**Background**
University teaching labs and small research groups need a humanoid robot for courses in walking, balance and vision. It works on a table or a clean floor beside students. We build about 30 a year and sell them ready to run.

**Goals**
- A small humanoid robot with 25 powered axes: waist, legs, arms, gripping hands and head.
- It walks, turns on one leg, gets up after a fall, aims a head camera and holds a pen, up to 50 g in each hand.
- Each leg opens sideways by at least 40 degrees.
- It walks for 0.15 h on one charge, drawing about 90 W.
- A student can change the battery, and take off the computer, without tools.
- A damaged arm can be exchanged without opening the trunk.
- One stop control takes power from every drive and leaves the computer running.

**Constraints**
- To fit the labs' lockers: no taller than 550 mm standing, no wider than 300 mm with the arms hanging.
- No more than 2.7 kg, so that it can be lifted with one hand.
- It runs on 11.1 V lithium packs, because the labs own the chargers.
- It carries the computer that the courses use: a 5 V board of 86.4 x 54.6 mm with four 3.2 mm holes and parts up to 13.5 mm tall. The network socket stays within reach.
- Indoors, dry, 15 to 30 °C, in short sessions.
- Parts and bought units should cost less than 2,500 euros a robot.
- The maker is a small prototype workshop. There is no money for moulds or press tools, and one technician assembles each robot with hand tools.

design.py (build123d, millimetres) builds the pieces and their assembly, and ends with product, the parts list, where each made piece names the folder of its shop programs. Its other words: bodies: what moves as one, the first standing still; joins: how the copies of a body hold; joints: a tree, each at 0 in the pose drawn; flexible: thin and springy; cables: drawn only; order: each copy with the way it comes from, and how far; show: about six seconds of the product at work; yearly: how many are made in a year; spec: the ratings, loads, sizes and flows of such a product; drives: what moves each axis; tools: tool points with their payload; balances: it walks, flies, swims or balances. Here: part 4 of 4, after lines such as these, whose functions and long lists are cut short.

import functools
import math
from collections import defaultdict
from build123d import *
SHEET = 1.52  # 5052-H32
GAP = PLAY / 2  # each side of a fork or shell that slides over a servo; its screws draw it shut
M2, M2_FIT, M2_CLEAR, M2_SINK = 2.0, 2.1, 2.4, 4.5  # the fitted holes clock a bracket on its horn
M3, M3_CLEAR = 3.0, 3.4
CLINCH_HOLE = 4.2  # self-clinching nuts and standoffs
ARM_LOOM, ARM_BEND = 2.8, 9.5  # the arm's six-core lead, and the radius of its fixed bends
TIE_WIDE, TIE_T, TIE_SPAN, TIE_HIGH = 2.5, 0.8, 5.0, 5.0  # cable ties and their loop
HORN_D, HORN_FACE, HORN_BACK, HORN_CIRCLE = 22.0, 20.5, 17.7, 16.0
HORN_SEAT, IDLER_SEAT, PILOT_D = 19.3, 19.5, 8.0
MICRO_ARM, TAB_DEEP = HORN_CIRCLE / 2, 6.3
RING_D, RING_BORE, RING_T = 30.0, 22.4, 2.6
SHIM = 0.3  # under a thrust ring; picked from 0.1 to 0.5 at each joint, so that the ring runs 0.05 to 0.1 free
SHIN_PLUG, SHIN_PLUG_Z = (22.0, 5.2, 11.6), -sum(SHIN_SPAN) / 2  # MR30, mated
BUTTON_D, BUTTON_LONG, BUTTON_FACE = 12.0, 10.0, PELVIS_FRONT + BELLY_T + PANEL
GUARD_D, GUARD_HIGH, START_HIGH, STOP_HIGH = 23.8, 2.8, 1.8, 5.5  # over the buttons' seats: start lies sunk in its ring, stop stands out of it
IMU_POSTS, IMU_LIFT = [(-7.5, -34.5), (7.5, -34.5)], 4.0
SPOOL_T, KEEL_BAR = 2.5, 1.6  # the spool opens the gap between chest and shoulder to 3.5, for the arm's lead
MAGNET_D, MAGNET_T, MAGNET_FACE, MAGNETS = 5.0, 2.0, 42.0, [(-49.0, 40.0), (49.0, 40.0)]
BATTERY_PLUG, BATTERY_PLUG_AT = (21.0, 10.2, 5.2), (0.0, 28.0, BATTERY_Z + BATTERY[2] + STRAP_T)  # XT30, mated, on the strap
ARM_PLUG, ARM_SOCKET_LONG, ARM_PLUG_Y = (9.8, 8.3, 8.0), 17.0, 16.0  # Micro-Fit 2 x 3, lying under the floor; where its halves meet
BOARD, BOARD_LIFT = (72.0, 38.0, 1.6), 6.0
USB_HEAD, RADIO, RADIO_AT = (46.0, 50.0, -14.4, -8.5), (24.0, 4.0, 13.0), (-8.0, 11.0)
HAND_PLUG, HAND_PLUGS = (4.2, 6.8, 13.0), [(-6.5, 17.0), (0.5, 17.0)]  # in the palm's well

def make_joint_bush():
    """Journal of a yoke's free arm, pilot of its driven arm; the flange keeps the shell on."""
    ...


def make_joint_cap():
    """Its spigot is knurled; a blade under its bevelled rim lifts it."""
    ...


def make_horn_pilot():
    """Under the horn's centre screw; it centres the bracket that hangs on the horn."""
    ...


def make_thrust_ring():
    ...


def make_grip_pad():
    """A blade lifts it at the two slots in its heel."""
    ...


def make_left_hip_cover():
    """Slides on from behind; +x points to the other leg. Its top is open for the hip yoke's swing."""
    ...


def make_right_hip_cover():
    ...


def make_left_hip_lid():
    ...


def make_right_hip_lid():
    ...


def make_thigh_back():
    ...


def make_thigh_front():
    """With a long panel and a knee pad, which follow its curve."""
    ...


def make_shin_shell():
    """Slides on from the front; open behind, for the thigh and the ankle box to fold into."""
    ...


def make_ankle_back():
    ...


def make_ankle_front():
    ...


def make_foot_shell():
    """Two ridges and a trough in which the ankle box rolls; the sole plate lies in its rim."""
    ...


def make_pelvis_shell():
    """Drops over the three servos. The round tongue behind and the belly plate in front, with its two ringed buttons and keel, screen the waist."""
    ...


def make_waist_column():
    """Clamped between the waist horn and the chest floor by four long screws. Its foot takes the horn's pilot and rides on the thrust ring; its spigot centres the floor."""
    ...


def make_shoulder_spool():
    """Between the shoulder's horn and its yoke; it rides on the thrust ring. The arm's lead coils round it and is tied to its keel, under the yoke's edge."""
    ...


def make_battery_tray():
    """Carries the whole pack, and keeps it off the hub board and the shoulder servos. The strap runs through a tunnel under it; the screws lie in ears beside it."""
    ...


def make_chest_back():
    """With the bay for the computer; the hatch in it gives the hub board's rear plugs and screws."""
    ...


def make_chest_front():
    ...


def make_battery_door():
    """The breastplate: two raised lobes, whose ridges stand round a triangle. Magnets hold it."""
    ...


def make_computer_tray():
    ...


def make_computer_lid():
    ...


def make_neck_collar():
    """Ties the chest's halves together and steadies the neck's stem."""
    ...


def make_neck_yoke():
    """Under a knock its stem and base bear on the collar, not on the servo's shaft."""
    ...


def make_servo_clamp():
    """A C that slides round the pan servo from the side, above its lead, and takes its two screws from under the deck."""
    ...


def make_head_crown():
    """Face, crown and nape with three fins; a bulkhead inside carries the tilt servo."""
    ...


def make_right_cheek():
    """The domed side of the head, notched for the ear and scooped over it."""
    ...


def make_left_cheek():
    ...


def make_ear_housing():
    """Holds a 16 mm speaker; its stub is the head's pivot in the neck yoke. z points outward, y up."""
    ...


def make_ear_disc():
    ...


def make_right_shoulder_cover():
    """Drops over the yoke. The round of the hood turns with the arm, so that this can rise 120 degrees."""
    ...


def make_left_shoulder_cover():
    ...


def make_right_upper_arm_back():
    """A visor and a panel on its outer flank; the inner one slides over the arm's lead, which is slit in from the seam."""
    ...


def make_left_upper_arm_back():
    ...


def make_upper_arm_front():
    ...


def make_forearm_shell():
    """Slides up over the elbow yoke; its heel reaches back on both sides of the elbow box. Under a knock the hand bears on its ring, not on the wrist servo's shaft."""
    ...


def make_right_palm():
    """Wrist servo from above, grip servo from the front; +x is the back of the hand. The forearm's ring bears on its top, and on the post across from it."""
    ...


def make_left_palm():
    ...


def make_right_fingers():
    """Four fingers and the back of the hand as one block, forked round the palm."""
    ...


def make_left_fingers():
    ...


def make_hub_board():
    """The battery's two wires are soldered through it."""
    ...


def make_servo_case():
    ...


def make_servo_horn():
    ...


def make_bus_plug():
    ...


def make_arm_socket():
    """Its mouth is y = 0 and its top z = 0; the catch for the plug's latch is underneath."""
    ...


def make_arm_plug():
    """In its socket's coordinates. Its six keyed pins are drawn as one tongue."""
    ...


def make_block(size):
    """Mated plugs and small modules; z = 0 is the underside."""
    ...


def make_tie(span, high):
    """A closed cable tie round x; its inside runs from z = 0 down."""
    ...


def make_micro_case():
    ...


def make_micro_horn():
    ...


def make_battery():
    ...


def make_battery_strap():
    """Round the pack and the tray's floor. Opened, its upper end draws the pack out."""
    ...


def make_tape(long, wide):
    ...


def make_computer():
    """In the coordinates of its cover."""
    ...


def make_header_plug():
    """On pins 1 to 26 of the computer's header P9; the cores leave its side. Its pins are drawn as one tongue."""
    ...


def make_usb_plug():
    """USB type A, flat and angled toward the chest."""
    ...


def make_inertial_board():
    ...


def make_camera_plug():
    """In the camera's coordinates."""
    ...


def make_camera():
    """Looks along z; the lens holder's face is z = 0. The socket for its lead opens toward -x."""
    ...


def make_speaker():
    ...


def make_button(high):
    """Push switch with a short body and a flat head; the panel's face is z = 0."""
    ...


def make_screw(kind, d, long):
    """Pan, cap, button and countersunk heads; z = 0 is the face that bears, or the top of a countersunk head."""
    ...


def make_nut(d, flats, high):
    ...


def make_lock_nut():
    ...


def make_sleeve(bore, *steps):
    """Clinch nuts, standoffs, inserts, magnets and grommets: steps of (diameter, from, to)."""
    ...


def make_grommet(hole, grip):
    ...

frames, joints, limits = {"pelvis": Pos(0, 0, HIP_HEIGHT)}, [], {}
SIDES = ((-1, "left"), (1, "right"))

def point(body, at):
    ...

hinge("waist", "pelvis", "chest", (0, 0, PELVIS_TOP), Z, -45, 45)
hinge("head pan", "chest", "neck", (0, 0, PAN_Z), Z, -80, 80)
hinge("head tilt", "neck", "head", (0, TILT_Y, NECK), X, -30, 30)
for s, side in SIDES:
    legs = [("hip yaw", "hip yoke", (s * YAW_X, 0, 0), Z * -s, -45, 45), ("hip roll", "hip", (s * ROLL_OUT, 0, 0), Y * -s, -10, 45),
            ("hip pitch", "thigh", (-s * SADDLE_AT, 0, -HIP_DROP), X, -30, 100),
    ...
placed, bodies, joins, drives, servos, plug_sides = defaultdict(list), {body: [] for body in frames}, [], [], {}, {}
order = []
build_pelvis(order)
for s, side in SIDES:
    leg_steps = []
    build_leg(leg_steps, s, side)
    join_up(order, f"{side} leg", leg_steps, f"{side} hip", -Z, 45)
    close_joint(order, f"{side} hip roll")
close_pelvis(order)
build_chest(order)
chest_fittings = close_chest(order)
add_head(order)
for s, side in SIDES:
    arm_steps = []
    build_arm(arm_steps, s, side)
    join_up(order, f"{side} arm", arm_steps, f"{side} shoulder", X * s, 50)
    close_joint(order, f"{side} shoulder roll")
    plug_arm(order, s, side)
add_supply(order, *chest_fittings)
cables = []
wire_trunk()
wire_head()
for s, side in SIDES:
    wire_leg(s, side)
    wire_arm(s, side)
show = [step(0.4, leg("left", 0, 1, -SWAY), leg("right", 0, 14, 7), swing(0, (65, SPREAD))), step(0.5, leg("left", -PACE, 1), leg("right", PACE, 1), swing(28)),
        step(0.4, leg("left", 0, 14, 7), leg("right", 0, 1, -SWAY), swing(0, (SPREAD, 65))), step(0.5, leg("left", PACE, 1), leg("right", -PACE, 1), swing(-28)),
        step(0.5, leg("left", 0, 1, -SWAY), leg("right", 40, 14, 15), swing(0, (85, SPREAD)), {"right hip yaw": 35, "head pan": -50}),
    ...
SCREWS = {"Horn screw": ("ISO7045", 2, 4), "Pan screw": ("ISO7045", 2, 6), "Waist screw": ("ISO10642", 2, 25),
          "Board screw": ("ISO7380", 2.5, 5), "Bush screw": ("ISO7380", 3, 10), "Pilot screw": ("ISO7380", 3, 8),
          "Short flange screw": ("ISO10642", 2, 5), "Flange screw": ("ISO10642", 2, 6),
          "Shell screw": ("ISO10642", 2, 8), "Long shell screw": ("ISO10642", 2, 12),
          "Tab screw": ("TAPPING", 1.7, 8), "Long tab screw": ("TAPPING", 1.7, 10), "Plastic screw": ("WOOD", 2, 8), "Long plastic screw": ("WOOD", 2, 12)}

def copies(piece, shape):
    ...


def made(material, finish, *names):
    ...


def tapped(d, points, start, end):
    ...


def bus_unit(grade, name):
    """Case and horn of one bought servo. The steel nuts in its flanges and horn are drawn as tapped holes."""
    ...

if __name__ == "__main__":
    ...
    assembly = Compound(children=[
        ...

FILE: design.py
        *copies("Pelvis shell", make_pelvis_shell()),  # Pelvis shell
        *copies("Chest back", make_chest_back()),  # Chest back
        *copies("Chest front", make_chest_front()),  # Chest front
        *copies("Battery door", make_battery_door()),  # Battery door
        *copies("Neck yoke", make_neck_yoke()),  # Neck yoke
        *copies("Head crown", make_head_crown()),  # Head crown
        *copies("Left cheek", make_left_cheek()),  # Left cheek
        *copies("Right cheek", make_right_cheek()),  # Right cheek
        *copies("Ear disc", make_ear_disc()),  # Ear disc
        *copies("Left hip cover", make_left_hip_cover()),  # Left hip cover
        *copies("Right hip cover", make_right_hip_cover()),  # Right hip cover
        *copies("Left hip lid", make_left_hip_lid()),  # Left hip lid
        *copies("Right hip lid", make_right_hip_lid()),  # Right hip lid
        *copies("Thigh back", make_thigh_back()),  # Thigh back
        *copies("Thigh front", make_thigh_front()),  # Thigh front
        *copies("Shin shell", make_shin_shell()),  # Shin shell
        *copies("Ankle back", make_ankle_back()),  # Ankle back
        *copies("Ankle front", make_ankle_front()),  # Ankle front
        *copies("Foot shell", make_foot_shell()),  # Foot shell
        *copies("Left shoulder cover", make_left_shoulder_cover()),  # Left shoulder cover
        *copies("Right shoulder cover", make_right_shoulder_cover()),  # Right shoulder cover
        *copies("Left upper arm back", make_left_upper_arm_back()),  # Left upper arm back
        *copies("Right upper arm back", make_right_upper_arm_back()),  # Right upper arm back
        *copies("Upper arm front", make_upper_arm_front()),  # Upper arm front
        *copies("Forearm shell", make_forearm_shell()),  # Forearm shell
        *copies("Left palm", make_left_palm()),  # Left palm
        *copies("Right palm", make_right_palm()),  # Right palm
        *copies("Left fingers", make_left_fingers()),  # Left fingers
        *copies("Right fingers", make_right_fingers()),  # Right fingers
        *copies("Computer tray", make_computer_tray()),  # Computer tray
        *copies("Computer lid", make_computer_lid()),  # Computer lid
        *copies("Neck collar", make_neck_collar()),  # Neck collar
        *copies("Ear housing", make_ear_housing()),  # Ear housing
        *copies("Waist column", make_waist_column()),  # Waist column
        *copies("Shoulder spool", make_shoulder_spool()),  # Shoulder spool
        *copies("Servo clamp", make_servo_clamp()),  # Servo clamp
        *copies("Battery tray", make_battery_tray()),  # Battery tray
        *copies("Joint bush", make_joint_bush()),  # Joint bush
        *copies("Joint cap", make_joint_cap()),  # Joint cap
        *copies("Thrust ring", make_thrust_ring()),  # Thrust ring
        *copies("Horn pilot", make_horn_pilot()),  # Horn pilot
        *copies("Grip pad", make_grip_pad()),  # Grip pad
        *copies("Hub board", make_hub_board()),  # Hub board
        *copies("Standard servo", make_servo_case()),  # Standard servo
        *copies("Standard servo horn", make_servo_horn()),  # Standard servo horn
        *copies("Fast servo", make_servo_case()),  # Fast servo
        *copies("Fast servo horn", make_servo_horn()),  # Fast servo horn
        *copies("Micro servo", make_micro_case()),  # Micro servo
        *copies("Micro servo horn", make_micro_horn()),  # Micro servo horn
        *copies("Bus plug", make_bus_plug()),  # Bus plug
        *copies("Shin plug", make_block(SHIN_PLUG)),  # Shin plug
        *copies("Hand plug", make_block(HAND_PLUG)),  # Hand plug
        *copies("Arm socket", make_arm_socket()),  # Arm socket
        *copies("Arm plug", make_arm_plug()),  # Arm plug
        *copies("Camera plug", make_camera_plug()),  # Camera plug
        *copies("Battery plug", make_block(BATTERY_PLUG)),  # Battery plug
        *copies("Header plug", make_header_plug()),  # Header plug
        *copies("USB plug", make_usb_plug()),  # USB plug
        *copies("Battery", make_battery()),  # Battery
        *copies("Battery tape", make_battery_strap()),  # Battery tape
        *copies("Computer", make_computer()),  # Computer
        *copies("Computer tape", make_tape(50, 14)),  # Computer tape
        *copies("Inertial board", make_inertial_board()),  # Inertial board
        *copies("Radio", make_block(RADIO)),  # Radio
        *copies("Camera", make_camera()),  # Camera
        *copies("Speaker", make_speaker()),  # Speaker
        *copies("Start button", make_button(START_HIGH)),  # Start button
        *copies("Stop button", make_button(STOP_HIGH)),  # Stop button
        *copies("Button nut", make_nut(BUTTON_D, 14, 2)),  # Button nut
        *copies("Web grommet", make_grommet(PILOT_D, 2 * SHEET)),  # Web grommet
        *copies("Cable tie", make_tie(TIE_SPAN, TIE_HIGH)),  # Cable tie
        *copies("Plug tie", make_tie(SHIN_PLUG[2], SHIN_PLUG[1] + SHEET)),  # Plug tie
        *copies("Socket tie", make_tie(ARM_PLUG[0], ARM_PLUG[1] + SHEET)),  # Socket tie
        *copies("Lead tie", make_tie(ARM_LOOM + KEEL_BAR, ARM_LOOM)),  # Lead tie
        *copies("Shim", make_sleeve(HORN_D + 0.2, (RING_D, 0, SHIM))),  # Shim
        *copies("Thin shim", make_sleeve(HORN_D + 0.2, (RING_D, 0, SHIM - GAP))),  # Thin shim
        *copies("Lock nut", make_lock_nut()),  # Lock nut
        *copies("Small clinch nut", make_sleeve(M2, (CLINCH_HOLE, -0.9, 0), (6.3, 0, 1.5))),  # Small clinch nut
        *copies("Clinch nut", make_sleeve(M3, (CLINCH_HOLE, -0.9, 0), (6.3, 0, 1.5))),  # Clinch nut
        *copies("Standoff", make_sleeve(2.5, (CLINCH_HOLE, 0, BOARD_LIFT))),  # Standoff
        *copies("Short standoff", make_sleeve(2.5, (CLINCH_HOLE, 0, IMU_LIFT))),  # Short standoff
        *copies("Insert", make_sleeve(M3, (M3 + 1, -6, 0))),  # Insert
        *copies("Magnet", make_sleeve(0, (MAGNET_D, 0, MAGNET_T))),  # Magnet
        *copies("Horn screw", make_screw(*SCREWS["Horn screw"])),  # Horn screw
        *copies("Pan screw", make_screw(*SCREWS["Pan screw"])),  # Pan screw
        *copies("Waist screw", make_screw(*SCREWS["Waist screw"])),  # Waist screw
        *copies("Board screw", make_screw(*SCREWS["Board screw"])),  # Board screw
        *copies("Bush screw", make_screw(*SCREWS["Bush screw"])),  # Bush screw
        *copies("Pilot screw", make_screw(*SCREWS["Pilot screw"])),  # Pilot screw
        *copies("Short flange screw", make_screw(*SCREWS["Short flange screw"])),  # Short flange screw
        *copies("Flange screw", make_screw(*SCREWS["Flange screw"])),  # Flange screw
        *copies("Shell screw", make_screw(*SCREWS["Shell screw"])),  # Shell screw
        *copies("Long shell screw", make_screw(*SCREWS["Long shell screw"])),  # Long shell screw
        *copies("Tab screw", make_screw(*SCREWS["Tab screw"])),  # Tab screw
        *copies("Long tab screw", make_screw(*SCREWS["Long tab screw"])),  # Long tab screw
        *copies("Plastic screw", make_screw(*SCREWS["Plastic screw"])),  # Plastic screw
        *copies("Long plastic screw", make_screw(*SCREWS["Long plastic screw"])),  # Long plastic screw
    ])

BUTTON_THREAD = [{"male": True, "d": BUTTON_D, "pitch": 0.75, "from": [0, 0, 0], "to": [0, 0, -BUTTON_LONG]}]
MICRO = "micro servo 9 g, 5 V, 0.16 N m, pulse command, with metal arm"
product = {
    "name": "Servo humanoid, 25 axes",
    "yearly": 30,
    "pieces": {
        **made("aluminium 5052-H32", "dark grey anodised aluminium", "Pelvis frame", "Pelvis tie", "Chest floor", "Chest deck", "Yoke", "Elbow yoke", "Shoulder yoke", "Hip yoke",
               "Saddle", "Thigh plate", "Shin channel", "Ankle frame", "Ankle stay", "Foot yoke", "Sole plate", "Arm link"),
        **made("ABS", "white plastic", "Pelvis shell", "Chest back", "Chest front", "Battery door", "Neck yoke", "Head crown", "Left cheek", "Right cheek", "Ear disc",
               "Left hip cover", "Right hip cover", "Left hip lid", "Right hip lid", "Thigh back", "Thigh front", "Shin shell", "Ankle back", "Ankle front", "Foot shell",
               "Left shoulder cover", "Right shoulder cover", "Left upper arm back", "Right upper arm back", "Upper arm front", "Forearm shell",
               "Left palm", "Right palm", "Left fingers", "Right fingers"),
        **made("ABS", "black plastic", "Computer tray", "Computer lid", "Neck collar", "Ear housing", "Waist column", "Shoulder spool", "Servo clamp", "Battery tray"),
        **made("aluminium 6061-T6", "aluminium", "Horn pilot"),
        **made("acetal (POM)", "black plastic", "Joint bush", "Thrust ring"),
        **made("acetal (POM)", "white plastic", "Joint cap"),
        **made("rubber", "#a8a8a8 rubber", "Grip pad"),
        **made("FR4", "green", "Hub board"),
        **bus_unit("Standard", "bus servo 32 x 50 x 40, standard grade, 12 V 1.5 A, 1.5 N m, 254:1"),
        **bus_unit("Fast", "bus servo 32 x 50 x 40, fast grade, 12 V 2.2 A, 1.8 N m, 254:1"),
        "Micro servo": {"bought": MICRO, "finish": "#16181f plastic", "grams": 8},
        "Micro servo horn": {"bought": MICRO, "finish": "aluminium", "grams": 1, "threads": tapped(M2, [(-MICRO_ARM, 0), (MICRO_ARM, 0)], 0, -2.4)},
        "Bus plug": {"bought": "keyed 3-pin plug, 2.5 pitch, 3 A", "finish": "#e8e4d4 plastic", "grams": 0.4},
        "Shin plug": {"bought": "MR30 plug and socket, three poles, 15 A, mated", "finish": "black plastic", "grams": 2.5},
        "Hand plug": {"bought": "keyed 3-pin plug and socket, 1.25 pitch, 2 A on 26 AWG, mated", "finish": "#e8e4d4 plastic", "grams": 0.3},
        "Arm socket": {"bought": "Micro-Fit 3.0 free-hanging housing 2 x 3 with pins, 5 A a pin", "finish": "black plastic", "grams": 1.2},
        "Arm plug": {"bought": "Micro-Fit 3.0 latching housing 2 x 3 with contacts, 5 A a pin", "material": "PA6", "finish": "black plastic", "grams": 1},
        "Camera plug": {"bought": "JST SH plug, 4 pins at 1.0 pitch, 1 A, on the camera's shielded lead", "finish": "#e8e4d4 plastic", "grams": 0.1},
        "Battery plug": {"bought": "XT30 plug and socket, 15 A lasting, 30 A peak, mated", "finish": "#d8b818 plastic", "grams": 2},
        "Header plug": {"bought": "low IDC board plug 2 x 13, 2.54 pitch, 5.4 high, 1 A a pin", "finish": "black plastic", "grams": 1.5},
        "USB plug": {"bought": "flat angled USB type A plug on the camera's shielded lead", "finish": "black plastic", "grams": 2},
        "Battery": {"bought": "lithium-polymer battery 3S 11.1 V 1300 mAh 25C, with protection and thermistor", "finish": "#c8b820 plastic", "grams": 110},
        "Battery tape": {"bought": "back-to-back hook-and-loop strap 25 x 150", "material": "fabric", "finish": "black fabric", "grams": 2},
        "Computer": {"bought": "single-board computer 86 x 54, 5 V 2 W (BeagleBone Black)", "finish": "aluminium", "grams": 40},
        "Computer tape": {"bought": "self-adhesive hook-and-loop tape, mated pair 50 x 14", "material": "fabric", "finish": "black fabric", "grams": 0.5},
        "Inertial board": {"bought": "six-axis inertial sensor module 21 x 16, 3.3 V, I2C", "finish": "#1c4fa0 plastic", "grams": 2},
        "Radio": {"bought": "Bluetooth serial module 24 x 13, 3.3 V 0.05 W, on adhesive foam", "finish": "#1c4fa0 plastic", "grams": 1.5},
        "Camera": {"bought": "USB camera module 16 x 15 with a JST SH socket, 5 V 0.5 W", "finish": "black plastic", "grams": 3},
        "Speaker": {"bought": "speaker 16 mm, 8 ohm 0.5 W", "finish": "black plastic", "grams": 1.5},
        "Start button": {"bought": "momentary push switch M12 x 0.75, low 18 head, normally open, 24 V 0.1 A", "finish": "white plastic", "grams": 2.5, "threads": BUTTON_THREAD},
        "Stop button": {"bought": "latching push switch M12 x 0.75, 18 mushroom head, normally closed, 24 V 0.1 A", "finish": "#b8211c plastic", "grams": 2.5, "threads": BUTTON_THREAD},
        "Button nut": {"bought": "panel nut M12 x 0.75, 14 across flats", "finish": "zinc steel", "grams": 0.9, "threads": tapped(BUTTON_D, [(0, 0)], 0, 2)},
        "Web grommet": {"bought": "split rubber grommet, hole 8, groove 3", "material": "rubber", "finish": "black rubber", "grams": 0.2},
        "Cable tie": {"bought": "nylon cable tie 2.5 x 100", "material": "PA6", "finish": "black plastic", "flexible": True, "grams": 0.1},
        "Plug tie": {"bought": "nylon cable tie 2.5 x 140", "material": "PA6", "finish": "black plastic", "flexible": True, "grams": 0.1},
        "Socket tie": {"bought": "nylon cable tie 2.5 x 140", "material": "PA6", "finish": "black plastic", "flexible": True, "grams": 0.1},
        "Lead tie": {"bought": "nylon cable tie 2.5 x 100", "material": "PA6", "finish": "black plastic", "flexible": True, "grams": 0.1},
        "Shim": {"bought": "shim ring DIN 988 22 x 30 x 0.3", "finish": "steel", "grams": 0.8},
        "Thin shim": {"bought": "shim ring DIN 988 22 x 30 x 0.15", "finish": "steel", "grams": 0.4},
        "Lock nut": {"bought": "ISO10511 M2"},
        "Small clinch nut": {"bought": "self-clinching nut M2, for a 4.2 hole", "finish": "zinc steel", "grams": 0.4, "threads": tapped(M2, [(0, 0)], 1.5, -0.9)},
        "Clinch nut": {"bought": "CLINCH M3"},
        "Standoff": {"bought": "STANDOFF M2.5x6"},
        "Short standoff": {"bought": "STANDOFF M2.5x4"},
        "Insert": {"bought": "INSERT M3x6"},
        "Magnet": {"bought": "MAGNET 5x2"},
        **{name: {"bought": f"{kind} {'M' * kind.startswith('ISO')}{d}x{long}", "finish": "zinc steel"} for name, (kind, d, long) in SCREWS.items()},
    },
    "bodies": bodies,
    "joins": joins,
    "joints": joints,
    "drives": drives,
    "tools": [{"on": f"{side.title()} palm-1", "at": point(f"{side} hand", (-s * 4, 3, -55)), "payload_kg": 0.05} for s, side in SIDES],
    "balances": True,
    "cables": cables,
    "order": order,
    "show": show,
    "spec": {"grams": 2100, "volts": 11.1, "watts": 90, "run_hours": 0.15},
}
